We build main switchboards for hospitals and pumping stations that have a mains supply and a standby generator.
We need a four-pole automatic transfer switch, with an off position, that connects the load to one supply or the other.

1. Carry 1250 A at 400 V, 50 Hz, in every pole. The air in the cabinet reaches 50 °C.
2. Withstand 26 kA for one second, which is the fault level of our boards, and a 12 kV impulse. A breaker upstream does the tripping.
3. Never join the two supplies, whatever sticks or is ordered.
4. Watch both supplies, call the generator by a contact, and change over under load within 3 s of the decision. Take working power from whichever supply is sound.
5. Last 5,000 changeovers.
6. Work by hand with both supplies dead, with at most 200 N on the handle, which stays with the switch. Lock at off with a padlock of 6 mm shackle.
7. Both supplies arrive from above and the load leaves below. Each has four copper bars, 80 mm wide on 120 mm centres. Each bar takes four M12 bolts, 40 mm apart across and 35 mm along, the first pair 13 mm from the end.
8. Fix to four M10 studs on 616 x 220 mm.
9. Stay within 720 mm wide, 370 mm high and 350 mm deep, with the handle stowed.
10. Weigh no more than 45 kg. One fitter hangs it with a hoist.
11. We need 1,500 a year, at a works cost of about 1,100 euros.
12. The maker is a switchgear shop with sheet-metal, machining and moulding departments. It assembles by hand, and can pay for at most ten new plastics moulds.

---

**What the current, the fault and the hand ask for**

Three load cases size the switch. The first is 1250 A without a break in warm air. The second is 26 kA, whose first peak is about 2.1 times as high, 55 kA. The third is a person moving greased contacts with no supply at all. The contacts must also part quickly under load, however slowly the drive turns.

**Two decks, one behind the other**

Eight poles in one row would measure 7 x 120 + 80 = 920 mm over the pads, against 720 allowed. Two four-pole switches one above the other, each 332 mm high over its pads, would need 664 mm against 370. So they stand one behind the other, with terminal planes 108 and 240 mm from the wall. Each deck is 60 mm thick, which leaves 72 mm between them for rising air, wiring and the links. Copper links of 63.5 x 15.9 mm join the lower pads, so either deck feeds the load bars.

The drive stands to the right of the decks. The motor lies behind the mechanism, in the depth that is left down to the wall.

**Contacts that grip harder in a fault**

Butt contacts would load the mechanism with all of their contact force. I use copper bridges that slide sideways off fixed fingers instead. They press on both faces of a finger, so their spring forces cancel within the carrier. In a fault the opposite bridges carry current the same way and attract each other.

Each pole has four bridges, each pressed with 168 N (26.2 N/mm x 6.4 mm), or 84 N at each end. Estimated blow-off is about 30 N an end. The two fingers are 41 mm wide together and 7.94 thick, less their ramps: 1250 A / 317 mm² = 3.9 A/mm². That is high, but the stretch is short, and wider fingers would eat into the open gap.

The carrier moves 24 mm. The right pair of bridges parts last and opens two gaps of 11 mm in series. The left pair ends between the fingers, with two gaps of 9 mm. A 12 kV impulse asks for 14 mm in air, which either pair's two gaps give together.

**A spring that sets the speed**

If the shaft drove the carrier directly, 24 mm would take a quarter turn, 0.71 s at 126°/s. The 11 mm gap would then open in about 0.3 s, some thirty half-cycles of arc. So the shaft only carries a crank past dead centre, and a spring throws it on.

The spring has 5 mm wire, 28 mm outside diameter and a rate of 100 N/mm. Compressed from 50.8 to 40.4 mm it stores 10.2 J. Friction of the sixteen bridges in a deck is 16 x 168 x 0.2 = 540 N, and over 9 mm of wipe it takes at most 4.9 J. The crank has free play and is 7° past dead centre before it strikes the cantilever arm that moves the carrier. The estimated parting speed is 1.1 m/s, which opens 11 mm in one half-cycle.

On opening, the spring alone is weaker than the friction, so the shaft's pin starts the contacts and can shear a light weld.

**One shaft, so the supplies cannot meet**

Both cranks are worked by discs pinned to one shaft, which stands at I, 0 or II. The rim of each disc bars its own crank while the other deck closes. A ball detent holds the three positions, and a solid stop stands 3° beyond each end.

**Motor and hand on the same shaft**

With a permanently geared motor, the hand would have to spin it through 95 : 1. Instead the last wheel carries a pin that pushes a dog on the shaft, and then runs back to park. Parked, it leaves the dog free for its whole half turn.

A 90 W motor at 2000 rpm gives 0.43 N m x 95 x 0.88 = 36 N m. The shaft is estimated to need 32 to 37 N m, so the motor works at its short-duty rating or just above it. A coupling that slips at 1.1 N m holds a jam to about 90 N m at the shaft. The handle's grip centre is 226 mm from the shaft: 37 N m / 0.226 m = 164 N.

At 0 only, a notch in the lock disc lets a tab be pulled out for the padlock. Its eye is 7 mm.

The handle is worked with the cabinet open, and a supply may return at any moment. Bare pads would then lie right behind the hand. So a screen stands in front of them above and another below, cut and bent from the pole barriers' 2 mm polycarbonate sheet without a new mould. Its ends fold back beside the front deck's pads, and the air rises freely behind it. Four screws free both screens when the bars are bolted on.

The hand also swings about 105 mm past the pads' ends. The fitting sheet therefore has the board's bars covered for 150 mm from there, and the screens put back before a supply is switched on.

A returning supply may also start the motor and swing the handle. Fitting it must first force the key switch off, and nothing in the model does so yet.

**Watching two supplies with either one dead**

One half of the phase board belongs to each supply and is to have its own 12 V module. Interlocked relays are to let only one supply feed the motor. The control board is to run the sequence and give the generator contact. These circuits aren't in the model yet. Every line terminal has a fuse for its measuring lead.

**What 1,500 a year pays for**

The cost aim and the mould limit point to one deck design used twice. Base and lid are compression moulded in glass-filled polyester, with draft, and the base has brass inserts moulded in. The carriers are long-fibre SMC, with steel sleeves where the drive's screws clamp. With three covers and the limit cam, that makes seven moulds. Separate decks for front and rear would add two and halve the use of each.

A die-cast frame would need large dies. Three upright plates and four cross plates are laser-cut from 2.66 mm steel, and five of them are folded. The bearing and pillar holes in the cross plates are reamed, because they line up the shafts.

Terminals and bridges are stamped from copper strip, then ramped or grooved, and silvered. Cranks, arms and sliders are milled from C45 plate and hardened, so their inside corners suit a small cutter. Gears are hobbed in 42CrMo4. The plates' bushes are sintered bronze.

Motor, coupling, microswitches, key switch, fuse holders, plugs, pins and screws are bought.

**Building it by hand**

1. Fit buffers in the deck bases and lids, and terminals in the bases. Load the carriers with bridges and springs, lay them in and close the lids.
2. Bolt the links to the rear deck, stand the pole barriers on it, and lower the front deck onto the links.
3. Bolt the pair to the left bracket, then add the middle plate.
4. Cage each storage spring in its crank on the bench. Stack the drive on the main shaft from the front plate back, set its tenons in the middle plate, and screw the sliders to the carriers.
5. Add switches, right bracket, boards and wiring, then covers, faceplate, pointer and pad screens.

**Check against the brief**

1. 1250 A at 50 °C: to be tested, with the pad screens on. Temperature rise and breaking capacity are both unproven, and there are no arc chutes.
2. 26 kA: to be tested. The estimate shows no sure margin against contact welding, so the contact force must be worked out again first. 12 kV: missed when hot, since a carrier that is thrown back leaves two gaps of 5 mm, 10 mm against the 14 asked for. When cold, to be tested.
3. Supplies never joined: met in the motion, by one shaft and the disc rims, but missed when hot, since an arc that strikes again in the opened deck can join them as the other closes. Whether the carrier withstands the push against a hard weld is to be worked out and tested.
4. Changeover under load: missed, since nothing holds the arcing gaps open. Within 3 s: 189° / 126°/s = 1.5 s at rated speed. To be tested at low voltage. Watching both supplies, calling the generator and taking power from the sound supply have their boards, leads and plugs; the boards' circuits are not drawn yet, and the sequence is to be tested.
5. 5,000 changeovers: to be tested. The storage spring sees 705 MPa, or about 940 MPa with the correction for its tight coils, and the carrier's tail is the other doubt. The fatigue of both needs a sum before the test.
6. Hand force: 164 N estimated with the motor's wheel parked and no catch to release, to be tested with the catches. A wheel stopped in mid-change adds a push that isn't worked out yet, and must be before release. Stowed handle and 6 mm shackle: met.
7. Bars: met, with 80 mm pads on 120 mm centres and 16 mm holes for the M12 bolts, 40 x 35 mm apart and 13 mm from the end.
8. Fixing: met, 616 x 220 mm.
9. Size: met, 642 x 332 x 308 mm against 720 x 370 x 350.
10. Mass: met, at a reckoned 40 kg against 45, with an M8 lifting nut on each bracket.
11. Cost: not costed, and due before release. The shared deck, single motor and laser-cut frame serve it.
12. Moulds: met, seven of ten.

I don't accept these weak spots, and they stay open:

- The contacts depend on their grease. At a friction of 0.3 the spring is estimated to stop 1.4 mm short, and the crank's fork must force the carrier home. The friction in aged grease has to be measured, and the storage spring sized for it.
- Worn decks are exchanged whole. Their wear over 5,000 changeovers has still to be reckoned.
- The screens keep off the hand that works the handle. Only the cabinet stops an arm that reaches round their ends to the rear pads, and it is open then. Those ends must reach back past the rear pads.

One more I don't accept:

- No catch holds an opened carrier. When hot, the rubber buffers may throw it back until only 5 mm of each arcing gap is open, and the arc may strike again. It can then join the supplies as the other deck closes. Each carrier needs a catch that holds it open until the shaft, not the spring, releases it; that effort has to be worked out within the 200 N on the handle and for the motor, which is already at its rating.

The model that follows doesn't have the catches yet, and they hold up the release of the switch.

design.py (build123d, millimetres) builds the pieces and their assembly, and ends with product, the parts list, where each made piece names the folder of its shop programs. Part 1 of 4:

FILE: design.py
"""Four-pole 1250 A motorised transfer switch, I - 0 - II, on a wall and standing at I."""

from collections import namedtuple
from itertools import pairwise
from math import acos, asin, atan2, cos, degrees, hypot, radians, sin, tan

from build123d import *


# Places are (x, v, h): x from the middle of the poles, v up from the centre line, h out from the wall.


def sizes(**named):
    """The sizes of one feature, by name."""
    return namedtuple("Sizes", named)(**named)


def polar(r, angle, about=(0, 0), aside=0):
    a = radians(angle)
    return about[0] + r * cos(a) - aside * sin(a), about[1] + r * sin(a) + aside * cos(a)


# Stock and fits
PLATE, SKIN, LINK_PLATE = 2.66, 1.21, 4.76
COPPER = 7.94  # 5/16 in strip for pads of 8
DRAFT = 1
CLEAR = {3: 3.4, 4: 4.5, 5: 5.5, 6: 6.6, 8: 9, 10: 11}
CLOSE = {3: 3.2, 4: 4.2}  # holes that locate on their screw
TAP_DRILL, TAP_LEAD = {3: 2.5, 4: 3.3, 5: 4.2, 6: 5, 8: 6.8, 10: 8.5}, 4
PRESS, RUN, SLIP, LOOSE = 0.02, 0.05, 0.3, 0.5
EDGE_BREAK, LEAD = 0.2, 0.5
SMALL_ROOT, LARGE_ROOT, MOULD_ROOT, SHEET_ROOT = 2.5, 3.5, 0.7, 5  # inside corners of milled links, mouldings and cut plates
DOWEL_OVER, PIN_SEAT = 0.012, 0.01  # m6; their holes are reamed under size, and less so in a thin eye
SPRING_PIN_OVER = 0.04  # as they sit in their holes

# Poles and terminals
PITCH = 120
POLES = [PITCH * (k - 1.5) for k in range(4)]
BARRIERS = [x + PITCH / 2 for x in POLES[:3]]
DECKS = [240, 108]  # terminal planes of source I and source II
PAD_WIDTH, PAD_END, PAD_CORNER = 80, 166, 4
PAD_HOLE, PAD_HOLE_EDGE = 16, 13  # M12 bolts float enough in them for an 80 mm bar that is drilled 40 x 40
PAD_HOLES = sizes(across=40, along=35)
PAD_HOLES_V = PAD_END - PAD_HOLE_EDGE - PAD_HOLES.along / 2
KNURL_PITCH, KNURL_DEPTH = 3, 0.4  # cut with a vee tool rather than coined
KNURL_LINES = sizes(along=26, across=23)
KNURL_V = PAD_END - (KNURL_LINES.across - 0.5) * KNURL_PITCH
FINGERS, FINGER_TIP, FINGER_ROOT, FINGER_SHOULDER = [(-PAD_WIDTH / 2, -19), (13, 33)], 27, 44, 39
# Both faces of each finger are ramped. The right pair of bridges makes first and breaks last, so the left pair never arcs
RAMPS, RAMP_SLOPE, RAMP_V = (5, 3.5), 0.23, 37
CLAMP_V, CLAMP_X = 57, 20  # the row of terminal screws and deck bolts
LINK_V, LINK_BOLT_X, LINK_THREAD = 84, 18, 18
LINK_BAR = sizes(width=63.5, thick=15.875)
LINK_LENGTH = DECKS[0] - DECKS[1] - COPPER

# Moving contacts, which pull sideways off the fingers; they run in contact grease, with a friction of 0.2 at most
STROKE = 24
BRIDGE_X, BRIDGE_WIDTH, BRIDGE_LENGTH, BRIDGE_BELLY = 26, 12, 70, 15
BRIDGE_BEVEL, BRIDGE_GROOVE = sizes(run=4, rise=1.2), 0.7
SPINE, SPINE_V, SPINE_END, TOWER_X, TOWER_END, TOWER_H = 7.4, 17, 38, 39, 36, 22.5  # the two ends that meet no buffer are shorter
NECK_V, NECK_ROOT = 24.5, 5  # the spine is wider through the last pole, where the slider's jaw bends it
SLOT_FLOORS, SLOT_ROOT = (3.45, 3.2), 1  # a left bridge can follow 0.52 of wear, and a right one, which arcs, 0.77
TOWER_CORE = sizes(length=15, width=24, corner=3)
BRIDGE_SLOT, SPRING_WELL = BRIDGE_WIDTH + 0.9, BRIDGE_BELLY + 1  # at their mouths
RETAINER = sizes(length=70, width=26, thick=2.28)
RETAINER_CORNER, RETAINER_HOLE, RETAINER_SCREW_X = 4, 4.2, 13
RETAINER_SCREW = sizes(d=3.5, length=13, head=6.8)
RETAINER_PILOT = sizes(mouth=3.1, floor=2.8, depth=13)
FLAG, FLAG_HOLE = 0.5, 7.5
CONTACT_SPRING = sizes(outside=BRIDGE_BELLY, wire=1.9, coils=2.25, free=17, fitted=TOWER_H - 1.5 * COPPER)  # 168 N; at 55 kA peak each end of a bridge keeps 112 N
TAIL_SCREW_U, TAIL_SCREW_V, TAIL_EDGE, TAIL_END = -18, 20, 9.5, 10.5  # the prongs' round ends clear the cantilever arm
TAIL_V = TAIL_SCREW_V + TAIL_EDGE
TAIL_SLEEVE = sizes(d=9, bore=6.4, waist=8.2, band=2.5)  # steel, moulded in: the slider's screws clamp these and not the plastic
HEAD_SLOT = 12  # in the outer cross plates, for the heads of those screws

# Decks
DECK_LEFT, DECK_RIGHT, DECK_V, DECK_H, DECK_WALL, DECK_CORNER = -229, 245, 70, 30, 4, 3
CHAMBER_LEFT, CHAMBER_RIGHT, CHAMBER_V, CHAMBER_CORNER, GUIDE_PLAY = -42, 66, 44, 2, 0.35
CLAMP_ROW = sizes(reach=48, first=30, last=46, web=20)  # cored to each side of a pole, and less far at the deck's ends
FIN_V, FIN, END_FIN, FIN_CORNER = 98, 5, 7, 2
LIP, LIP_HEIGHT = 3, 6
RIB, RIB_HEIGHT, RIB_X, RIB_V, RIB_LENGTH = 3, 4, 72, 32, 24
INSERT = sizes(d=9, length=15, bore=13, thread=12)  # blind, and moulded in
INSERT_WAIST = sizes(d=8, length=3)
DECK_SPIGOT = sizes(d=8, play=0.15, length=2.4, h=7, slot=1)  # two on each end of a base, so far behind the terminal plane
END_BOLT_H, END_BOLT_DEPTH, END_NUT_WALL = 19, 15, 6
NUT_SLOTS = [sizes(length=7.5, width=10.5), sizes(length=2.1, width=12.5)]
TIE_HEAD_DEPTH, TIE_HEAD_POCKET, TIE_NUT_DEPTH, TIE_NUT_POCKET = 8.5, 13.2, 10, 16
TIE_HOLE = sizes(joint=7.1, outside=6.4)
PANE, PANE_CORNER, PANE_LEDGE = sizes(width=25, height=26, thick=2), 2, 4

# The carrier arrives with up to 8 J at six dead buffers of fluoroelastomer that sit astride the walls between the poles.
# They give back a tenth of it, and four tenths at 70 C, so that 9.5 and 5 of each break stay open
OVERRUN = 2.5
BUFFER = sizes(length=PITCH - STROKE - 2 * TOWER_X, width=2 * (SPINE_V - LOOSE), web=10, waist=6, thick=8, bulge=1.5, corner=0.5)
BUFFERS = [x + (PITCH + STROKE) / 2 for x in POLES[:-1]]

# The arc dies in two gaps of 11 in series, as this side-pull type has no chutes; its gas is cooled between moulded baffles on the way to a vent
BREAKS = [((edge + s * BRIDGE_X + STROKE - BRIDGE_WIDTH / 2) / 2, side * (FINGER_TIP + CHAMBER_V) / 2) for (_, edge), s in zip(FINGERS, (-1, 1)) for side in (1, -1)]
BAFFLE = sizes(count=4, pitch=7, thick=2.8, height=11)
VENT = sizes(width=3, length=14, corner=1)

# Between the decks a barrier keeps each pole's gas and load link from the next pole's, and carries the leads
BARRIER = sizes(thick=2, ear=12, tab=20, reach=4, corner=1.5)
BARRIER_H, LEAD_WAYS_H, LEAD_WAY = sum(DECKS) / 2, (DECKS[0] - DECK_H - 20, DECKS[1] + DECK_H + 20), 8

# Covers
FACE_H, COVER_H, COVER_WALL, COVER_SEAM = 282, DECKS[0] + DECK_H, 2.5, 0.2
COVER_RIGHT, COVER_V, COVER_CORNER, FIELD_V, FIELD_STEP, FIELD_FLANK, BAND_FALL = 208, 100, 1, 60, 1.5, 0.3, 3.5
WINDOW_X, WINDOW_DEPTH = -154.5, 4
WINDOW, WINDOW_MOUTH = sizes(width=15, height=16), sizes(width=25, height=21)
COVER_RIB, COVER_RIBS = 1.7, [x + 12 for x in BARRIERS]  # beside the tie bolts
COVER_TAB_V, COVER_TAB, COVER_TAB_REACH, COVER_GAP = 35, 24, 4, 0.8  # the gaps take 0.5 of shrinkage and 0.6 of warmth
TAB_SLOT = sizes(width=COVER_TAB + 2 * SLIP, height=COVER_WALL + COVER_SEAM)
LEFT_CAP_WIDTH, LEFT_CAP_V, LEFT_CAP_CORNER, LEFT_CAP_EDGE = 24.5, 99, 2, 1
LEFT_CAP_DEPTH, LEFT_CAP_SCREW_V, SCREW_WELL, SCREW_WELL_WALL, CAP_STANDOFF = 76, 68, 10, 2, 8
LEFT_CAP_H, WELL_FOOT = FACE_H - LEFT_CAP_DEPTH / 2, CAP_STANDOFF - PLATE
RIGHT_CAP_H, RIGHT_CAP_CORNER, RIGHT_CAP_EDGE = FACE_H + 1, 1.2, 0.6
FACE_LEFT, CASE_V = 238, 98.5
EAR_X, EAR_V, EAR_WIDTH, EAR_THICK, EAR_CORNER, EAR_SPACER = 256, 67, 12, 4, 1.5, 25
FACE_DEPTH, FACE_NOTCH, FACE_SIDE_SCREW = 40, 7, sizes(v=50, h=252)
FACE_TOP_SCREW = sizes(x=252, h=274)
SCREEN = sizes(thick=BARRIER.thick, low=103, leg=60, fold=20)  # in front of the pads, their bars and M12 bolts
SCREEN_H = FACE_H + SCREEN.thick
SCREEN_EARS = [(268, 279), (225, 240)]  # heights of the ears on the left bracket and the middle plate; they keep 16 from a bar 10 thick
SCREEN_EAR_V, SCREEN_SCREW_V, SCREEN_SCREWS_H = 134, 128, [sum(ear) / 2 for ear in SCREEN_EARS]
TICK, TICK_R = sizes(length=9, width=4, depth=0.3), 23
KEY_X, KEY_HOLE = 338, 22.3  # 22 mm panel device

# Frame
FOOT_V, FOOT_WIDTH, FOOT_CORNER = 122.5, 26, 2
MOUNT = sizes(width=616, height=220)  # four M10
GUSSET = sizes(start=14, left=18, right=30)  # heights between which the brackets narrow from their feet
RETURN = sizes(v=84, start=25, end=202, width=22)  # flanges that stiffen the left bracket and keep the hand off pole A
HORN = sizes(start=258, end=270)  # past the pads the left bracket widens to the cover
CARRIER_WINDOW = sizes(behind=10, ahead=16, v=CHAMBER_V + 2)  # in the middle plate, about each terminal plane
BAY_LEFT, BAY_RIGHT, BAY_V = DECK_RIGHT + PLATE, 357, CASE_V - SKIN
SIDE_OUT = BAY_RIGHT + PLATE
CASE_BACK, CASE_FRONT = 1, FACE_H - FACE_DEPTH - 0.4
TAB_WIDTH, TAB_LENGTH, TAB_HOLE, RELIEF = 18, 22, 14, 3
TAB_ARM = sizes(width=10, past=4, corner=2)
SIDE_TAB_V, CASE_TAB_X = 88, [269, 336]
TENON = sizes(v=70, width=8, length=2.5, corner=1)  # the outer cross plates locate the drive in the middle plate
PILLARS, PILLAR_D, PILLAR_THREAD = [(x, v) for x in (261, 343.5) for v in (-81, 81)], 12.7, 20
PILLAR_SPIGOT = sizes(d=8.5, play=0.03, long=PLATE + 3, short=2.2)  # they line the plates up, in holes reamed with the bushes' seats
EARTH_V, EARTH_LEFT_H, EARTH_RIGHT_H = -55, 45, 116
LIFT_AT = sizes(h=170, v=55)  # an M8 hoist ring on each bracket, over the centre of mass
LIFT_NUT = sizes(pilot=10.5, pilot_length=0.9, flats=14, height=6.5)  # DIN 929

# Main shaft
SHAFT_X, SHAFT_V, SQUARE = 281, -5, 14
SHAFT = (SHAFT_X, SHAFT_V)
POINTER_D, POINTER_NOSE, POINTER_TIP, POINTER_BEVEL = 35, 20, 2, 0.8
SHAFT_TIP, POINTER_TOP, POINTER_THICK = 308, 290, 7.5
SHAFT_D, SHAFT_TAIL, HUB_R, CROSS_PIN, JOURNAL = 16, 3, 12, 5, 8
SQUARE_CORNERS, SQUARE_LEAD, FLAT_RUN_OUT = 19.05, 1, 0.5
CLIP_GROOVE = sizes(d=15.2, width=1.1)  # DIN 471
CLOSE_IN = 0.05  # a bush's bore loses 0.04 of this as it is pressed in
MAIN_BUSH = sizes(bore=SHAFT_D + CLOSE_IN, seat=20, flange=24, height=1.5)
SMALL_BUSH = sizes(bore=JOURNAL + CLOSE_IN, seat=12, flange=16, height=2.5)
BUSH_LEAD, BUSH_LAND = 0.3, 0.15

# Snap mechanism, about the main shaft and the spring's plane; source I has it turned over
MECH_OUT, MECH_IN, MECH_INSET = 27, 15, 23
MECHS = [DECKS[0] - MECH_INSET, DECKS[1] + MECH_INSET]
SLIDER_Z = SPINE / 2 - MECH_INSET
CRANK = sizes(u=35, v=-29)
CRANK_ARM, CRANK_SWING, CRANK_SEAT, CRANK_COLLAR, CRANK_TIP, CRANK_NECK = 56, 26, 12, 15, 7.5, 37
CHEEK_GAP, PIN, BAR_PIN, PIN_LENGTH, CRANK_PIN_LENGTH = 11, 8, 6, 20, 36
BAR_PIN_AT = sizes(r=30, angle=108)
FORK = sizes(half=13.5, root=19.5, knee=27, tip=35.5, mouth=3.2)
PRONG = sizes(tip=7, root=8, corner=2, heel=85)
DISC, DISC_R, DISC_PIN_R, DISC_NOSE, DISC_RIM, DISC_CORNER = 9.53, 32.5, 21.8, 6.5, 108, 3
DISC_RELIEF, DISC_BROW = sizes(u=13.5, v=7, d=9), 9  # both clear the interlock pin
HEAD_R, HEAD_D = 73, 14
ARM = sizes(hub=9, rail=68, finger=53.5, post=9, knee=46, corner=5, fixture_hole=5)
ARM_SPACER = sizes(outside=14, bore=8.2, length=5)
ARM_SWING = degrees(asin(STROKE / 2 / HEAD_R))
FREE_PLAY = CRANK_SWING - ARM_SWING + 0.1  # the crank flies 7 degrees past dead centre before it strikes the arm
SLIDER = sizes(left=-29, edge=27, strap=18, eye=16, fork=SHAFT_D + 1)
JAW = sizes(lip=40, roof=52, yoke=12, hook=10, heel=5, shoulder=36)
STRUT, ANCHOR_D, ANCHOR_COLLAR, ANCHOR_END = 56, 10, 11, 2.5
E_CLIP = sizes(outside=12, groove=6, thick=0.7)  # DIN 6799
GUIDE, GUIDE_WIDTH, GUIDE_ROOT, GUIDE_SHOULDER, SLOT_PLAY = 6.35, 15.5, 16.6, 5.5, 1
GUIDE_HEAD = sizes(width=30, crown=6, height=8, corner=3)
SEAT_THICK, SPIGOT, SPIGOT_PLAY = 2.6, 4.5, 0.2
SEAT_SLOT = sizes(width=GUIDE_WIDTH + SLIP, height=GUIDE + SLIP, corner=0.5)
ANCHOR = (CRANK.u, CRANK.v + CRANK_ARM + STRUT)
CENTRE_LINE = degrees(atan2(CRANK.v, CRANK.u))
THROW, RISE = CRANK_ARM * sin(radians(CRANK_SWING)), CRANK_ARM * cos(radians(CRANK_SWING))
STRUT_LONG, STRUT_LEAN = hypot(THROW, CRANK_ARM + STRUT - RISE), degrees(atan2(THROW, CRANK_ARM + STRUT - RISE))
STORAGE_SPRING = sizes(outside=28, wire=5, coils=5.25, free=55.5, fitted=STRUT_LONG - CRANK_TIP - SEAT_THICK - GUIDE_SHOULDER)  # 470 to 1500 N, 10.2 J; pre-set, ends ground

# Rear faces of the four cross plates
MOTOR_PLATE_H, REAR_PARTITION_H = MECHS[1] - MECH_OUT - PLATE, MECHS[1] + MECH_IN
FRONT_PARTITION_H, SWITCH_PLATE_H = MECHS[0] - MECH_IN - PLATE, MECHS[0] + MECH_OUT
GEAR_FLOOR, SWITCH_FLOOR = REAR_PARTITION_H + PLATE, SWITCH_PLATE_H + PLATE
PILLAR_LENGTH, END_PLAY, STACK_PLAY = FRONT_PARTITION_H - GEAR_FLOOR, 0.15, 0.8
THRUST = SMALL_BUSH.height + END_PLAY  # from a plate to the shoulder that runs against its bush
E_CLIP_Z = MECH_IN + PLATE + THRUST

# Gears, from the motor on, with the width and rear face of each wheel; 95 : 1
FAST = sizes(module=0.8, pinion=12, wheel=62, width=8, h=187)
SLOW = sizes(module=1, pinion=12, wheel=63, width=8, h=153)
FINAL = sizes(module=1.5, pinion=12, wheel=42, width=12, h=172)
STAGES = [FAST, SLOW, FINAL]
SHIFT, BACKLASH, WHEEL_PRESS = 0.3, 0.05, 0.03
WHEEL_HUB, WHEEL_BUSH = sizes(d=22, length=6), SHAFT_D + 2
HOB_NECK, HOB_NECK_H, FAST_COLLAR, SLOW_COLLAR = 10, 174, 14, 15
FAST_SEAT, SLOW_SEAT = sizes(d=10, key=3, keyseat=1.8, keyway=1.4), sizes(d=12, key=4, keyseat=2.5, keyway=1.8)  # DIN 6885
WHEEL_SEATS, KEY_LENGTH = [FAST_SEAT, SLOW_SEAT], 12
KEYS_H = [FAST.h + (FAST.width - WHEEL_HUB.length) / 2, SLOW.h + (SLOW.width + WHEEL_HUB.length) / 2]
CENTRES = [stage.module * (stage.pinion + stage.wheel) / 2 for stage in STAGES]
MESH_WAYS = [215, -76, -4]  # from each wheel to its pinion
SLOW_AT = polar(CENTRES[2], MESH_WAYS[2], SHAFT)
FAST_AT = polar(CENTRES[1], MESH_WAYS[1], SLOW_AT)
MOTOR_AT = polar(CENTRES[0], MESH_WAYS[0], FAST_AT)
MOTOR = sizes(d=70, length=92)
MOTOR_PILOT, MOTOR_BOLT_R, MOTOR_THREAD, MOTOR_TURN, MOTOR_STUB, MOTOR_FLAT = 25, 25, 9, 32, 22, 3
COUPLING = sizes(d=20, length=36, hub=10)  # it slips at 1.1 N m, which keeps the motor's stall torque and momentum out of the gears
COUPLING_PACK = sizes(d=26, nut=6, gap=1)  # friction plates, disc springs and their adjusting nut
COUPLING_H = MOTOR_PLATE_H + PLATE + 3
COUPLING_SCREWS, PINION_H = (COUPLING.hub / 2, COUPLING.length - COUPLING.hub / 2), COUPLING_H + COUPLING.length - COUPLING.hub

# Dog clutch: with the wheel parked the dog is free over all of its half turn
DOG_H, DOG, DOG_R = 184.3, 12.7, 24
CLUTCH_PIN, CLUTCH_PIN_R = 10, 21
STOP = sizes(half=20, foot=13.5, neck=26, low=15, top=29.5, reach=28, corner=1)
STOP_SCREW, STOP_PIN = sizes(u=21.5, v=22.5), sizes(d=8, length=10, v=22)
SHAFT_OVER = 3  # the stop stands so far beyond I and II, within the detent's pull, so that the coasting motor doesn't strike it
DOG_HALF = 90 - STOP.half - SHAFT_OVER
RUN_ON = 0.4  # the limit switch trips 7 degrees early, a trimmed run-on takes the wheel to about so far short, and the detent pulls the shaft home
IDLE = 90 - DOG_HALF - degrees(asin(CLUTCH_PIN / 2 / CLUTCH_PIN_R)) - RUN_ON

# Switch bay
SQUARE_H = SWITCH_FLOOR + MAIN_BUSH.height + STACK_PLAY
CAM_R, CAM_LOBE, CAM_NOSE, CAM_THICK, CAM_WALL = 19.5, 21.2, 1, 8, 2.5
CAM_DWELL, CAM_RAMP = 3.5, 40  # degrees to each side, and of slope: 0.5 at the roller moves the trip by 2 degrees
CAM_SQUARE = sizes(width=SQUARE + 0.25, height=SQUARE + 0.25, corner=0.9)
SWITCH = sizes(length=27.8, height=15.9, thick=10.3)  # DIN 41635 A
SWITCH_NOSE, SWITCH_HOLES, SWITCH_TAGS, TAG_LENGTH = 4.8, [(-2, 13.1), (20.2, 2.8)], (0, 6, 12, 18), 5
PLUNGER_D, PLUNGER_OUT, PLUNGER_TRAVEL, PARK_SPACER = 4, 3.5, 1.6, 4
LEVER = sizes(width=4.4, thick=0.5)
ROLLER_D, ROLLER_OUT, LEVER_PIVOT, LEVER_PIN, LEVER_SWING = 4.8, 6.8, (14, -1.2), 1.4, 6.5  # as pressed
LOCK_H, LOCK_R, LOCK_PLAY = 263, 32, 0.7
LOCK_SQUARE = sizes(width=SQUARE + 0.1, height=SQUARE + 0.1, corner=0.8)
DETENT_WAY, DETENT_BALL, DETENT_NOTCH, DETENT_DEPTH, DETENT_BLOCK_R, DETENT_SCREW = -30, 6, 7, 1.6, 46, 8.9
DETENT_H = LOCK_H + LINK_PLATE / 2
DETENT_BLOCK, DETENT_PLUNGER = sizes(thick=9.525, width=25.4, height=26), sizes(d=10, length=23)

# Padlock tab
LOCK_TAB_X, LOCK_TAB_V, GRIP_LUG_V = 254.2, -36, -33.5
LOCK_TAB, GRIP_LUG = sizes(thick=6, width=38), sizes(reach=6, width=14, thick=6)
LOCK_TAB_TOP, LOCK_TAB_CORNER, LOCK_TAB_GAP, LOCK_TRAVEL = 292, 3, 13, 12
PADLOCK_HOLE, PADLOCK_AT = 7, sizes(v=-42, h=274.5)  # for a shackle of 6
LOCK_STOP_H = FACE_H - SKIN - LOCK_TRAVEL
POST_AT, POST_D, POST_LENGTH, LOCK_SWITCH_X = (266, -48.5), 6, 30, 270
POST_HOLE, POST_HOLE_AT = 6.6, polar(0.2, 90, POST_AT)  # the post backs the lock switch, and is spared the handle's force
LOCK_PAD, LOCK_KEY, LOCK_KEY_PLAY = sizes(width=19, height=12.5), sizes(width=8, depth=2.5), 0.25
LOCK_KEY_V = LOCK_TAB_V + (LOCK_TAB.width - LOCK_KEY.width) / 2
GUIDE_LUG, LUG_RAMP = sizes(reach=17, width=17, thick=9), sizes(rise=1.8, run=5)
HEEL_V = LOCK_TAB_V - LOCK_TAB.width / 2 - 4
TAB_SPRING = sizes(outside=8, wire=0.6, coils=8, free=32, fitted=POST_LENGTH - GUIDE_LUG.thick)

# Boards, plugs and brake resistor
BOARD, BOARD_CORNER, BOARD_NOTCH, STANDOFF = 1.6, 2, sizes(past=5, width=16, corner=4), 28
BOARD_X, BOARD_V = sizes(left=251, right=356.5), sizes(low=-20, high=94)
BOARD_H = MOTOR_PLATE_H + PLATE - STANDOFF
BOARD_SCREWS = [(258, -12), (342, 20), (256, 71)]
PHASE_SCREWS, BOARD_PILLAR = [(256, 37), (342, -15), (334, 84)], sizes(flats=5.5, length=60, thread=6)
PHASE_BOARD = 2.4  # it bears the push and pull of the sources' plugs
PHASE_H = BOARD_H - BOARD - BOARD_PILLAR.length - PHASE_BOARD
PLUGS_X, PLUGS_V, PLUG_PITCH = SIDE_OUT + SLIP, [2, 37, 72], 5.08
HEADER, HEADER_PLAY = sizes(depth=12, width=32.5, height=8.6), 2
INLETS = ["ABNC", "CNBA"]  # the poles on each source's plug, from its first way
BOARD_LINK = [*[f"SENSE_{pole}_{source}" for pole in INLETS[0] for source in ("I", "II")], "GND", "+12V", "FEED_COIL", "PICK_I", "PICK_II"]
RESISTOR_AT, RESISTOR_HOLES, RESISTOR_FOOT = sizes(v=-53, h=36), [(-10.7, -19.85), (10.7, 19.85)], 2

# Wiring
GROMMET_HOLE, WIRE_WAY = 12, sizes(x=270, v=58)  # through the cross plates
SENSE_WAYS = [sizes(v=56, h=28), sizes(v=18, h=28)]  # through the middle plate, one for each source
SADDLE, SADDLE_FLOOR, TIE_SLOT = sizes(length=15, width=10, height=7), 1.5, sizes(width=4, height=1.2)
OUTER_SADDLES = [(90, 162, 90), (90, 66, 90), (78, 130, 90), (48, 54, 0)]  # (v, h, turn) on the middle plate
INNER_SADDLES = [(-45, 60, 0), (85, 44, 0)]
BAY_SADDLES = [(292, 64, 90), (346, 28, 0), (346, -40, 0), (320, -62, 90)]  # (x, v, turn) on the switch plate

# A fuse on each line terminal guards its lead; two more, changed from the drive's side, guard the supplies
TAP_X, TAP_FOOT, TAP_BODY, TAP_WIRE = -32, sizes(length=14, width=10, thick=1), sizes(length=58, width=18, height=18), 60
SERVICE_FUSES, SERVICE_FUSE = [sizes(h=49, v=v) for v in (62, 10)], sizes(d=12, length=32, head=15, proud=6, tag=5, span=8)

# Handle, stowed between the left bracket's flanges with its grip in a recess of the left cap
HANDLE_HUB, HANDLE_GRIP = sizes(d=25.4, length=44), sizes(d=21, length=75)
HANDLE_ROD, HANDLE_LENGTH, HANDLE_RAKE, HANDLE_ROD_Z = 14.287, 250, 10, 30
HANDLE_SOCKET, HANDLE_PILOT, HANDLE_MOUTH = sizes(flats=SQUARE + 0.2, depth=16), sizes(d=14.5, depth=19), 20
HANDLE_SEAT = sizes(d=14, length=25, shoulder=15)
HANDLE_AT, HANDLE_WAY, HANDLE_RECESS, CLIP_STAND, CLIP_STRIP = sizes(h=33, v=41), -19, sizes(width=25, past=5, corner=6), 14.5, 0.6
HANDLE_CLIPS = [polar(r, HANDLE_WAY, HANDLE_AT) for r in (20, 160)]

# Standard parts, by their thread
CAP_HEADS = {3: (5.5, 3, 2.5), 4: (7, 4, 3), 5: (8.5, 5, 4), 6: (10, 6, 5), 8: (13, 8, 6)}  # ISO 4762: head, height, key
BUTTON_HEADS = {4: (7.6, 2.2, 2.5), 5: (9.5, 2.75, 3), 6: (10.5, 3.3, 4)}  # ISO 7380
PAN_HEADS = {3: (5.6, 2.4), 4: (8, 3.1)}  # ISO 7045
NUTS = {6: sizes(flats=10, height=5.2), 8: sizes(flats=13, height=6.8), 12: sizes(flats=15, height=3), 22: sizes(flats=25, height=3)}  # ISO 4032, and two panel nuts
WASHERS = {4: sizes(d=9, bore=4.3, thick=0.8), 6: sizes(d=12, bore=6.4, thick=1.6), 8: sizes(d=16, bore=8.4, thick=1.6)}  # ISO 7089
CLINCH_NUT, CLINCH_STANDOFFS = sizes(d=8.7, height=2, shank=6.4, depth=0.9), {3: 4.2, 4: 7.1}  # self-clinching; the nut is M5
CONICAL_WASHERS = {4: sizes(d=9, bore=4.3, thick=1), 6: sizes(d=14, bore=6.4, thick=1.5), 8: sizes(d=18, bore=8.4, thick=2)}  # DIN 6796, drawn flat

FLOOR = (Align.CENTER, Align.CENTER, Align.MIN)
ROOF = (Align.CENTER, Align.CENTER, Align.MAX)
SIDES = (1, -1)


# Features that several pieces share


def level(z, down=False):
    """A sketch plane at height z; one that looks down has its y reversed."""
    return Plane((0, 0, z), (1, 0, 0), (0, 0, -1 if down else 1))


def patch(x0, x1, y0, y1, radius=0, mode=Mode.ADD):
    """A rectangle between its edges."""
    with Locations(((x0 + x1) / 2, (y0 + y1) / 2)):
        if radius:
            RectangleRounded(abs(x1 - x0), abs(y1 - y0), radius, mode=mode)
        else:
            Rectangle(abs(x1 - x0), abs(y1 - y0), mode=mode)


def outline(points, mode=Mode.ADD):
    """A polygon, whichever way its corners run."""
    area = sum(a[0] * b[1] - b[0] * a[1] for a, b in zip(points, points[1:] + points[:1]))
    Polygon(*(points if area > 0 else points[::-1]), align=None, mode=mode)


def pierce(d, *places):
    with Locations(*places):
        Circle(d / 2, mode=Mode.SUBTRACT)


def pin_slot(centre, way, swing):
    """A curved slot that stops the crank pin so many degrees to each side of that way."""
    swing -= degrees(LOOSE / 2 / CRANK_ARM)
    with BuildLine(mode=Mode.PRIVATE):
        path = CenterArc(centre, CRANK_ARM, way - swing, 2 * swing)
    SlotArc(path, PIN + LOOSE, mode=Mode.SUBTRACT)


def corners_near(plan, *places):
    return [plan.vertices().sort_by_distance((*place, 0))[0] for place in places]


def both_sides(edge):
    return edge + [(x, -y) for x, y in edge[::-1]]


def inside_corners(part):
    """The edges at which two faces meet in a notch."""
    normals = {}
    for face in part.faces():
        for edge in face.edges():
            normals.setdefault(edge, []).append(face.normal_at(edge @ 0.5))
    return [edge for edge, pair in normals.items() if pair[0].cross(pair[-1]).dot(edge % 0.5) < -0.2]


def edges_at(part, z):
    return part.edges().filter_by(Plane.XY).filter_by_position(Axis.Z, z - 0.01, z + 0.01)


def bore(d, depth, start, way):
    with Locations(Plane(start, z_dir=way)):
        Cylinder(d / 2, depth, align=FLOOR, mode=Mode.SUBTRACT)


def turned(start, *steps, lead=0, edges=0):
    """Round steps (diameter, end) along z, with a lead-in at both ends. With edges, shoulders are chamfered and low steps tapered."""
    points, z = [], start
    for d, end in steps:
        r, rise = d / 2, d / 2 - points[-1][0] if points else 0
        shoulder = abs(rise) > 3 * edges
        if edges and rise > 0:
            points += [(r - edges, z), (r, z + edges), (r, end)] if shoulder else [(r, z + 2 * rise), (r, end)]
        elif edges and rise < 0:
            points[-1:] = [(r - rise, z - edges), (r - rise - edges, z), (r, z), (r, end)] if shoulder else [(r - rise, z + 2 * rise), (r, z), (r, end)]
        else:
            points += [(r, z), (r, end)]
        z = end
    if lead:
        first, last = points[0][0], points[-1][0]
        points = [(first - lead, start), (first, start + lead), *points[1:-1], (last, z - lead), (last - lead, z)]
    with BuildSketch(Plane.XZ) as half:
        outline([(0, start), *points, (0, z)])
    revolve(half.sketch, Axis.Z)


def flange(corner, out, up, width, length, t):
    """A right-angle bend with an inside radius of t; corner is the middle of its sharp outside edge."""
    with BuildSketch(Plane(corner, out, Vector(out).cross(Vector(up)))) as section:
        with Locations((-2 * t, 2 * t)):
            Circle(2 * t)
            Circle(t, mode=Mode.SUBTRACT)
        patch(-2 * t, 0, 0, 2 * t, mode=Mode.INTERSECT)
        patch(-t, 0, 2 * t, length)
    extrude(section.sketch, width / 2, both=True)


def teeth(module, count, shift, z):
    """A spur gear's outline at height z, 20 degree involute, with a tooth on +x."""
    pitch = module * count / 2
    base, tip, root = pitch * cos(radians(20)), pitch + module * (1 + shift), pitch - module * (1.25 - shift)
    involute = lambda r: degrees(tan(acos(base / r)) - acos(base / r))
    half = 90 / count + degrees((shift * module * tan(radians(20)) - BACKLASH / 2) / pitch) + involute(pitch)
    foot = max(base, root)
    flank = [(r, half - involute(r)) for r in (foot + (tip - foot) * k / 4 for k in range(5))]
    sides = [[polar(r, side * angle) for r, angle in flank] for side in SIDES]
    with BuildSketch() as tooth:
        with BuildLine():
            for points in sides:
                Spline(*points)
            ThreePointArc(sides[0][-1], (tip, 0), sides[1][-1])
            Polyline(sides[0][0], polar(root - 1, flank[0][1]), polar(root - 1, -flank[0][1]), sides[1][0])
        make_face()
    with BuildSketch(level(z)) as gear:
        Circle(root)
        with PolarLocations(0, count):
            add(tooth.sketch)
    return gear.sketch


def tube(outside, inside, length):
    with BuildPart() as part:
        with BuildSketch():
            Circle(outside / 2)
            pierce(inside, (0, 0))
        extrude(amount=length)
    return part.part


# Main circuit


def terminal_corners(side):
    """The fingers' corners, then the pad's chamfered end."""
    (a, b), (c, d) = FINGERS
    edge = PAD_WIDTH / 2
    corners = [(a, FINGER_TIP), (b, FINGER_TIP), (b, FINGER_ROOT), (c, FINGER_ROOT), (c, FINGER_TIP), (d, FINGER_TIP),
               (d, FINGER_SHOULDER), (edge, FINGER_SHOULDER + edge - d),
               (edge, PAD_END - PAD_CORNER), (edge - PAD_CORNER, PAD_END), (PAD_CORNER - edge, PAD_END), (-edge, PAD_END - PAD_CORNER)]
    return [(x, side * v) for x, v in corners]


def ramp(edge, run, past):
    """A finger's ramp as x and depth under its face, drawn on so far past both ends."""
    return (edge - run - past, -past * RAMP_SLOPE), (edge + past, (run + past) * RAMP_SLOPE)


def terminal(side, holes):
    """Pad and fixed contact in one, toward +y or -y."""
    with BuildPart() as part:
        with BuildSketch() as blank:
            outline(terminal_corners(side))
            fillet([p for p in blank.vertices() if abs(p.Y) < CLAMP_V], COPPER / 2)
            with Locations((0, side * PAD_HOLES_V)), GridLocations(*PAD_HOLES, 2, 2):
                Circle(PAD_HOLE / 2, mode=Mode.SUBTRACT)
            pierce(CLEAR[6], *[(s * CLAMP_X, side * CLAMP_V) for s in SIDES])
            for size, x in holes:
                pierce(size, (x, side * LINK_V))
        extrude(amount=COPPER)
        with BuildSketch(Plane.XZ):
            for (_, edge), run in zip(FINGERS, RAMPS):
                crest, foot = ramp(edge, run, 1)
                for s in SIDES:
                    outline([(x, COPPER / 2 + s * (COPPER / 2 - deep)) for x, deep in (crest, foot, (foot[0], crest[1]))])
        extrude(amount=RAMP_V, both=True, mode=Mode.SUBTRACT)
        # Crossed vee grooves bite through the busbar's oxide
        groove = [(0, -KNURL_DEPTH), (2 * KNURL_DEPTH, KNURL_DEPTH), (-2 * KNURL_DEPTH, KNURL_DEPTH)]
        with BuildSketch(Plane((0, side * KNURL_V, COPPER), (1, 0, 0), (0, -1, 0))), GridLocations(KNURL_PITCH, 0, KNURL_LINES.along, 1):
            outline(groove)
        extrude(amount=side * (KNURL_V - PAD_END), mode=Mode.SUBTRACT)
        with BuildSketch(Plane.YZ), Locations(*[(side * (KNURL_V + k * KNURL_PITCH), COPPER) for k in range(KNURL_LINES.across)]):
            outline(groove)
        extrude(amount=PAD_WIDTH / 2, both=True, mode=Mode.SUBTRACT)
    return part.part


def make_line_terminal():
    return terminal(1, [(4, TAP_X)])  # M4 for the tap fuse


def make_load_terminal():
    return terminal(-1, [(CLEAR[8], s * LINK_BOLT_X) for s in SIDES])  # bolts of the load link


def make_load_link():
    with BuildPart() as part:
        Box(*LINK_BAR, LINK_LENGTH, align=FLOOR)
        for z, way in ((0, 1), (LINK_LENGTH, -1)):
            for s in SIDES:
                bore(8, LINK_THREAD, (s * LINK_BOLT_X, 0, z), (0, 0, way))
                bore(TAP_DRILL[8], LINK_THREAD + TAP_LEAD, (s * LINK_BOLT_X, 0, z), (0, 0, way))
    return part.part


def make_bridge():
    """Its belly locates it in the carrier. A groove holds grease and parts the land into two rails, which share a fault's current."""
    run, rise = BRIDGE_BEVEL
    land = BRIDGE_WIDTH / 2 - run
    with BuildPart() as part:
        with BuildSketch():
            RectangleRounded(BRIDGE_WIDTH, BRIDGE_LENGTH, COPPER / 2)
            Circle(BRIDGE_BELLY / 2)
        extrude(amount=COPPER)
        with BuildSketch(Plane.XZ):
            for s in SIDES:
                outline([(s * land, 0), (s * (land + 2 * run), 0), (s * (land + 2 * run), 2 * rise)])
            outline([(-BRIDGE_GROOVE, 0), (BRIDGE_GROOVE, 0), (0, BRIDGE_GROOVE)])
        extrude(amount=BRIDGE_LENGTH, both=True, mode=Mode.SUBTRACT)
    return part.part


def coil(spring):
    return tube(spring.outside, spring.outside - 2 * spring.wire, spring.fitted)


def make_contact_spring():
    return coil(CONTACT_SPRING)


def strap(thickness, hole):
    with BuildPart() as part:
        with BuildSketch():
            RectangleRounded(RETAINER.length, RETAINER.width, RETAINER_CORNER)
            pierce(hole, *[(s * RETAINER_SCREW_X, 0) for s in SIDES])
        extrude(amount=thickness)
    return part.part


def make_retainer():
    with BuildPart() as part:
        add(strap(RETAINER.thick, RETAINER_HOLE))
        with Locations(*[(s * RETAINER_SCREW_X, 0, RETAINER.thick) for s in SIDES]):
            CounterSinkHole(RETAINER_HOLE / 2, RETAINER_SCREW.head / 2, counter_sink_angle=90)
        Hole(RETAINER_HOLE / 2)  # for the die's pilot
    return part.part


def make_flag():
    """A label on the first retainer, seen through the window."""
    return strap(FLAG, FLAG_HOLE)


def bridge_pocket(floor):
    """A slot for a bridge, with a well for its belly and its spring."""
    with BuildPart() as room:
        with BuildSketch(level(TOWER_H, down=True)):
            Rectangle(BRIDGE_SLOT, BRIDGE_LENGTH)
        extrude(amount=TOWER_H - floor, taper=DRAFT)
        fillet(edges_at(room, floor).filter_by(Axis.Y), SLOT_ROOT)
        with BuildPart() as well:
            with BuildSketch(level(TOWER_H, down=True)):
                Circle(SPRING_WELL / 2)
            extrude(amount=TOWER_H - floor, taper=DRAFT)
            fillet(edges_at(well, floor), SLOT_ROOT)
    return room.part


def sleeve_body():
    """As long as the spine is thick: two knurled bands, and a waist that keys the sleeve into the moulding."""
    d, _, waist, band = TAIL_SLEEVE
    with BuildPart() as part:
        turned(-SPINE / 2, (d, band - SPINE / 2), (waist, SPINE / 2 - band), (d, SPINE / 2))
    return part.part


TAIL_SLEEVES = [(SHAFT_X + TAIL_SCREW_U, SHAFT_V + s * TAIL_SCREW_V) for s in SIDES]


def make_carrier():
    """A spine with a tower on each face for each pole; the forked tail straddles the main shaft. Drawn closed."""
    end_x, root_x, pockets = SHAFT_X + TAIL_SCREW_U + TAIL_END, POLES[-1] + SPINE_END, [bridge_pocket(floor) for floor in SLOT_FLOORS]
    poles, height, sleeve = [(x, 0) for x in POLES], TOWER_H - SPINE / 2, sleeve_body()
    with BuildPart() as part:
        with BuildSketch() as plan:
            patch(-root_x, root_x, -SPINE_V, SPINE_V)
            patch(POLES[-1] - SPINE_END, root_x, -NECK_V, NECK_V)
            patch(root_x, end_x, SHAFT_V - TAIL_V, SHAFT_V + TAIL_V)
            root, tips = (root_x, -NECK_V), [(end_x, SHAFT_V + s * TAIL_V) for s in SIDES]
            fillet(plan.vertices() - corners_near(plan, root, *tips), CHAMBER_CORNER)
            fillet(corners_near(plan, root), NECK_ROOT)
            fillet(corners_near(plan, *tips), TAIL_EDGE)
            with Locations(SHAFT):
                SlotCenterToCenter(2 * (STROKE + OVERRUN), SHAFT_D + 2 * LOOSE, mode=Mode.SUBTRACT)
        extrude(amount=SPINE / 2, taper=DRAFT)
        with BuildSketch(level(SPINE / 2)):
            for x in POLES:
                patch(max(x - TOWER_X, POLES[0] - TOWER_END), min(x + TOWER_X, POLES[-1] + TOWER_END), LOOSE - SPINE_V, SPINE_V - LOOSE, CHAMBER_CORNER)
        extrude(amount=height, taper=DRAFT)
        with BuildSketch(level(TOWER_H, down=True)), Locations(*poles):
            RectangleRounded(*TOWER_CORE)
        extrude(amount=height, taper=DRAFT, mode=Mode.SUBTRACT)
        with Locations(*poles):
            for s, pocket in zip(SIDES, pockets):
                with Locations((-s * BRIDGE_X, 0)):
                    add(pocket, mode=Mode.SUBTRACT)
            with Locations(*[(s * RETAINER_SCREW_X, 0, TOWER_H) for s in SIDES]):
                Cone(RETAINER_PILOT.floor / 2, RETAINER_PILOT.mouth / 2, RETAINER_PILOT.depth, align=ROOF, mode=Mode.SUBTRACT)
        mirror(about=Plane.XY)
        with Locations(*TAIL_SLEEVES):
            add(sleeve, mode=Mode.SUBTRACT)
    return part.part


def buffer_corners():
    end, wall, edge, web = BUFFER.length / 2, BUFFER.waist / 2, BUFFER.width / 2, BUFFER.web / 2
    return both_sides([(end, edge), (wall, edge), (wall, web), (-wall, web), (-wall, edge), (-end, edge)])


def make_buffer():
    """Its web lies in a notch of the wall, under the carrier's spine; a tower strikes the bar at each side."""
    with BuildPart() as part:
        with BuildSketch() as plan:
            outline(buffer_corners())
            fillet(plan.vertices(), BUFFER.corner)
        extrude(amount=BUFFER.thick)
    return part.part


def chamber(floor, right):
    """The room of one pole, with a comb of baffles standing on its floor at each of the four breaks."""
    with BuildPart() as room:
        with BuildSketch():
            patch(CHAMBER_LEFT, right, -CHAMBER_V, CHAMBER_V, CHAMBER_CORNER)
        extrude(amount=floor, taper=DRAFT)
        with BuildSketch(level(floor, down=True)), Locations(*BREAKS), GridLocations(BAFFLE.pitch, 0, BAFFLE.count, 1):
            Rectangle(BAFFLE.thick, CHAMBER_V - FINGER_TIP + 2 * LOOSE)
        extrude(amount=BAFFLE.height, taper=DRAFT, mode=Mode.SUBTRACT)
    return room.part


def chambers(depth, guide):
    """The last chamber is shorter, since it has no buffer; the walls between the others are notched from the carrier's guide."""
    with BuildSketch(level(guide)) as notches, Locations(*[(x, 0) for x in BUFFERS]):
        Rectangle(BUFFER.length, BUFFER.web + 2 * BUFFER.corner)
    extrude(notches.sketch, BUFFER.thick, taper=DRAFT, mode=Mode.SUBTRACT)
    with BuildSketch(level(guide)) as seats, Locations(*[(x, 0) for x in BUFFERS]), GridLocations(BUFFER.length + BUFFER.waist, 0, 2, 1):
        RectangleRounded(BUFFER.length, 2 * SPINE_V, BUFFER.corner)
    extrude(seats.sketch, BUFFER.thick + BUFFER.bulge, taper=DRAFT, mode=Mode.SUBTRACT)
    for poles, right in ((POLES[:-1], CHAMBER_RIGHT), (POLES[-1:], TOWER_END + STROKE + OVERRUN)):
        room = chamber(depth - DECK_WALL, right)
        with Locations(*[(x, 0) for x in poles]):
            add(room, mode=Mode.SUBTRACT)


def deck_half(depth, webs, tie_pocket, tie_depth):
    """What base and lid share, from the joint face at z = 0 outward; webs are the places of walls left under the terminal screws."""
    lean = depth * tan(radians(DRAFT))
    bolt_z, outside = depth - DECK_H + END_BOLT_H, level(depth, down=True)
    ends = [(end, s * CLAMP_V, way) for end, way in ((DECK_LEFT, 1), (DECK_RIGHT, -1)) for s in SIDES]
    ties = [(x, s * CLAMP_V) for x in BARRIERS for s in SIDES]
    with BuildPart() as part:
        with BuildSketch(Plane.YZ.offset(DECK_LEFT)) as section:
            outline([(-DECK_V, 0), (DECK_V, 0), (DECK_V - lean, depth), (lean - DECK_V, depth)])
            fillet(section.vertices().group_by(Axis.Y)[-1], DECK_CORNER)
        extrude(amount=DECK_RIGHT - DECK_LEFT)
        # Barriers between the pads, and one against the left bracket
        with BuildSketch():
            for x in BARRIERS:
                patch(x - FIN / 2, x + FIN / 2, -FIN_V, FIN_V, FIN_CORNER)
            patch(DECK_LEFT - END_FIN, DECK_LEFT + END_FIN, -FIN_V, FIN_V, FIN_CORNER)
        extrude(amount=depth, taper=DRAFT)
        split(bisect_by=Plane.YZ.offset(DECK_LEFT))
        # Slots for the captive nuts and their washers; side cores form the flat ends and their bolt holes
        for length, width in NUT_SLOTS:
            with BuildSketch(outside), Locations(*[(x + way * (END_NUT_WALL + (length - SLIP) / 2), v) for x, v, way in ends]):
                Rectangle(length, width)
            extrude(amount=depth - bolt_z + WASHERS[6].d / 2, taper=DRAFT / 2, mode=Mode.SUBTRACT)
        with Locations(*[Plane((x, v, bolt_z), z_dir=(way, 0, 0)) for x, v, way in ends]):
            Cylinder(CLEAR[6] / 2, END_BOLT_DEPTH, align=FLOOR, mode=Mode.SUBTRACT)
        # Tie bolts
        with Locations(*ties):
            Cone(TIE_HOLE.joint / 2, TIE_HOLE.outside / 2, depth, align=FLOOR, mode=Mode.SUBTRACT)
        with BuildSketch(outside), Locations(*ties):
            Circle(tie_pocket / 2)
        extrude(amount=tie_depth, taper=DRAFT, mode=Mode.SUBTRACT)
        # Pockets for the pole barriers' tabs
        with BuildSketch(outside), Locations(*[(x, s * RIB_V) for x in BUFFERS for s in SIDES]):
            RectangleRounded(BARRIER.thick + LOOSE, BARRIER.tab + 2 * LOOSE, LOOSE)
        extrude(amount=BARRIER.reach + LOOSE, taper=DRAFT, mode=Mode.SUBTRACT)
        # Cored clamp rows
        with BuildSketch():
            for x in POLES:
                edges = [-(CLAMP_ROW.first if x == POLES[0] else CLAMP_ROW.reach), *[web - s * CLAMP_ROW.web / 2 for web in webs for s in SIDES],
                         CLAMP_ROW.last if x == POLES[-1] else CLAMP_ROW.reach]
                for s in SIDES:
                    for left, right in zip(edges[::2], edges[1::2]):
                        if right > left:
                            patch(x + left, x + right, s * (CHAMBER_V + DECK_WALL), s * (DECK_V - DECK_WALL), DECK_CORNER)
        extrude(amount=depth - DECK_WALL, taper=DRAFT, mode=Mode.SUBTRACT)
    return part.part


def seam_ribs(play=0):
    with Locations(*[(x + RIB_X, s * RIB_V) for x in POLES[:-1] for s in SIDES]):
        RectangleRounded(RIB + play, RIB_LENGTH + play, RIB / 3)


INSERTS = [(x + a * CLAMP_X, b * CLAMP_V) for x in POLES for a in SIDES for b in SIDES]


def insert_body():
    """Two knurled bands, and a waist that keys the insert into the moulding."""
    band = (INSERT.length - INSERT_WAIST.length) / 2
    with BuildPart() as part:
        turned(0, (INSERT.d, band), (INSERT_WAIST.d, INSERT.length - band), (INSERT.d, INSERT.length))
    return part.part


def deck_spigot():
    with BuildPart() as part:
        Cylinder((DECK_SPIGOT.d - DECK_SPIGOT.play) / 2, DECK_SPIGOT.length, align=FLOOR)
        chamfer(edges_at(part, DECK_SPIGOT.length), LEAD)
    return part.part


def make_deck_base():
    """It lies joint face forward, so y runs down."""
    depth, insert, spigot = DECK_H + COPPER / 2, insert_body(), deck_spigot()
    with BuildPart() as part:
        add(deck_half(depth, [-CLAMP_X, CLAMP_X], TIE_NUT_POCKET, TIE_NUT_DEPTH))
        # Ribs and a lip reach into the lid: they hold the arc gas in and lengthen the creepage
        with BuildSketch(level(0, down=True)):
            seam_ribs()
        extrude(amount=RIB_HEIGHT, taper=DRAFT)
        with BuildSketch(level(0, down=True)):
            patch(DECK_LEFT - LIP, DECK_LEFT + LIP, -FIN_V, FIN_V)
        extrude(amount=LIP_HEIGHT, taper=DRAFT)
        split(bisect_by=Plane.YZ.offset(DECK_LEFT))
        # Seats of the terminals with their inserts, and the carrier's guide
        with BuildSketch():
            with Locations(*[(x, s * CLAMP_V) for x in POLES for s in SIDES]):
                Rectangle(PAD_WIDTH + 2 * SLIP, DECK_V - CHAMBER_V + DECK_WALL)
            patch(POLES[0], POLES[-1], -SPINE_V - GUIDE_PLAY, SPINE_V + GUIDE_PLAY)
            patch(POLES[-1], DECK_RIGHT + DECK_WALL, -SHAFT_V - TAIL_V - GUIDE_PLAY, -SHAFT_V + TAIL_V + GUIDE_PLAY)
        extrude(amount=COPPER, taper=DRAFT, mode=Mode.SUBTRACT)
        with Locations(*[(*place, COPPER) for place in INSERTS]):
            add(insert, mode=Mode.SUBTRACT)
        # Spigots locate it in the left bracket and the middle plate
        with Locations(*[Plane((x, s * CLAMP_V, COPPER / 2 + DECK_SPIGOT.h), z_dir=(way, 0, 0)) for x, way in ((DECK_LEFT, -1), (DECK_RIGHT, 1)) for s in SIDES]):
            add(spigot)
        # Vents between the baffles, facing away from the operator
        with BuildSketch(level(depth, down=True)), Locations(*[(x, 0) for x in POLES]), Locations(*BREAKS):
            RectangleRounded(*VENT)
        extrude(amount=2 * DECK_WALL, taper=DRAFT, mode=Mode.SUBTRACT)
        chambers(depth, COPPER)
    return part.part

def make_deck_lid():
    depth = DECK_H - COPPER / 2
    with BuildPart() as part:
        add(deck_half(depth, [], TIE_HEAD_POCKET, TIE_HEAD_DEPTH))
        # Grooves for the base's ribs and lip
        with BuildSketch():
            seam_ribs(LOOSE)
        extrude(amount=RIB_HEIGHT + SLIP, taper=DRAFT, mode=Mode.SUBTRACT)
        with BuildSketch():
            patch(DECK_LEFT - LIP, DECK_LEFT + LIP + LOOSE / 2, -FIN_V - LIP, FIN_V + LIP)
        extrude(amount=LIP_HEIGHT + SLIP, taper=DRAFT, mode=Mode.SUBTRACT)
        # Window over the position flag, with a rebate for its pane
        for grow, deep in ((COVER_SEAM, PANE.thick), (-PANE_LEDGE, 2 * DECK_WALL)):
            with BuildSketch(level(depth, down=True)), Locations((WINDOW_X, 0)):
                RectangleRounded(PANE.width + 2 * grow, PANE.height + 2 * grow, PANE_CORNER)
            extrude(amount=deep, taper=DRAFT, mode=Mode.SUBTRACT)
        chambers(depth, 0)
    return part.part


def barrier_corners():
    face, edge = (DECKS[0] - DECKS[1]) / 2 - DECK_H - SLIP, DECK_V + LOOSE
    low, high = (RIB_V - s * BARRIER.tab / 2 for s in SIDES)
    side = [(face, low), (face + BARRIER.reach, low), (face + BARRIER.reach, high), (face, high), (face, edge), (face + BARRIER.ear, edge), (face + BARRIER.ear, FIN_V)]
    return both_sides(side + [(-x, y) for x, y in side[::-1]])


BARRIER_HOLES = [(h - BARRIER_H, LINK_V) for h in LEAD_WAYS_H]


def make_pole_barrier():
    """x runs out from the wall. Its tabs stand in both decks, and its ears overlap their fins."""
    with BuildPart() as part:
        with BuildSketch() as plan:
            outline(barrier_corners())
            fillet(plan.vertices(), BARRIER.corner)
            pierce(LEAD_WAY, *BARRIER_HOLES)
        extrude(amount=BARRIER.thick)
    return part.part


def make_pane():
    with BuildPart() as part:
        with BuildSketch():
            RectangleRounded(PANE.width, PANE.height, PANE_CORNER)
        extrude(amount=PANE.thick)
    return part.part


# Covers


def cover_form(inset):
    """The front cover's raised field and two falling bands, or the room under them."""
    top, beyond = FACE_H - COVER_H - inset, COVER_V + 1
    half = [(beyond, 0), (beyond, top - FIELD_STEP - BAND_FALL), (FIELD_V - inset + FIELD_FLANK, top - FIELD_STEP), (FIELD_V - inset, top)]
    root_v, root_z = half[3] if inset else half[2]
    with BuildPart() as part:
        with BuildSketch():
            patch(DECK_LEFT + COVER_GAP + inset, COVER_RIGHT - COVER_GAP - inset, inset - COVER_V, COVER_V - inset, COVER_CORNER)
        extrude(amount=top + 1, taper=DRAFT)
        with BuildSketch(Plane.YZ.offset(DECK_LEFT)) as section:
            outline(half + [(-v, z) for v, z in half[::-1]])
            fillet(corners_near(section, *[(s * root_v, root_z) for s in SIDES]), MOULD_ROOT)
        extrude(amount=COVER_RIGHT - DECK_LEFT, mode=Mode.INTERSECT)
    return part.part


def window_funnel(grow):
    top = FACE_H - COVER_H
    with BuildPart() as part:
        for size, z in ((WINDOW, top - WINDOW_DEPTH), (WINDOW_MOUTH, top)):
            with BuildSketch(level(z)), Locations((WINDOW_X, 0)):
                RectangleRounded(size.width + grow, size.height + grow, (grow + MOULD_ROOT) / 2)
        loft(ruled=True)
    return part.part


def make_front_cover():
    top = FACE_H - COVER_H
    with BuildPart() as room:
        add(cover_form(COVER_WALL))
        with BuildSketch(level(top, down=True)), Locations(*[(x, 0) for x in COVER_RIBS]):  # they bear on the lid
            Rectangle(COVER_RIB, 2 * COVER_V)
        extrude(amount=top, taper=DRAFT / 2, mode=Mode.SUBTRACT)
        rib_ends = room.edges().filter_by(lambda edge: abs((edge % 0.5).Z) > 0.99 and min(abs(edge.center().X - x) for x in COVER_RIBS) < COVER_RIB)
        fillet(rib_ends, 2 * MOULD_ROOT)
        walls = room.faces().filter_by(lambda face: abs(face.normal_at().Z) < 0.1)
        fillet(walls.edges().filter_by(lambda edge: edge.bounding_box().min.Z > 1), MOULD_ROOT)
    with BuildPart() as part:
        add(cover_form(0))
        # Tabs go into the left bracket and under the right cap
        with BuildSketch(), Locations(*[(x, s * COVER_TAB_V) for x in (DECK_LEFT, COVER_RIGHT) for s in SIDES]):
            RectangleRounded(2 * COVER_TAB_REACH, COVER_TAB, 2 * MOULD_ROOT)
        extrude(amount=COVER_WALL, taper=DRAFT)
        fillet(inside_corners(part), LOOSE)
        add(room.part, mode=Mode.SUBTRACT)
        add(window_funnel(2 * COVER_WALL + 1))
        fillet(inside_corners(part), MOULD_ROOT)
        add(window_funnel(0), mode=Mode.SUBTRACT)
    return part.part


def grip_recess():
    """The room in the left cap for the stowed handle's grip."""
    with BuildPart() as room:
        with BuildSketch(level(LEFT_CAP_WIDTH, down=True)), Locations(Location((HANDLE_AT.h - LEFT_CAP_H, -HANDLE_AT.v), -HANDLE_WAY)):
            patch(HANDLE_LENGTH / 2, HANDLE_LENGTH + HANDLE_RECESS.past, -HANDLE_RECESS.width / 2, HANDLE_RECESS.width / 2, HANDLE_RECESS.corner)
        extrude(amount=LEFT_CAP_WIDTH, taper=DRAFT)
    return room.part
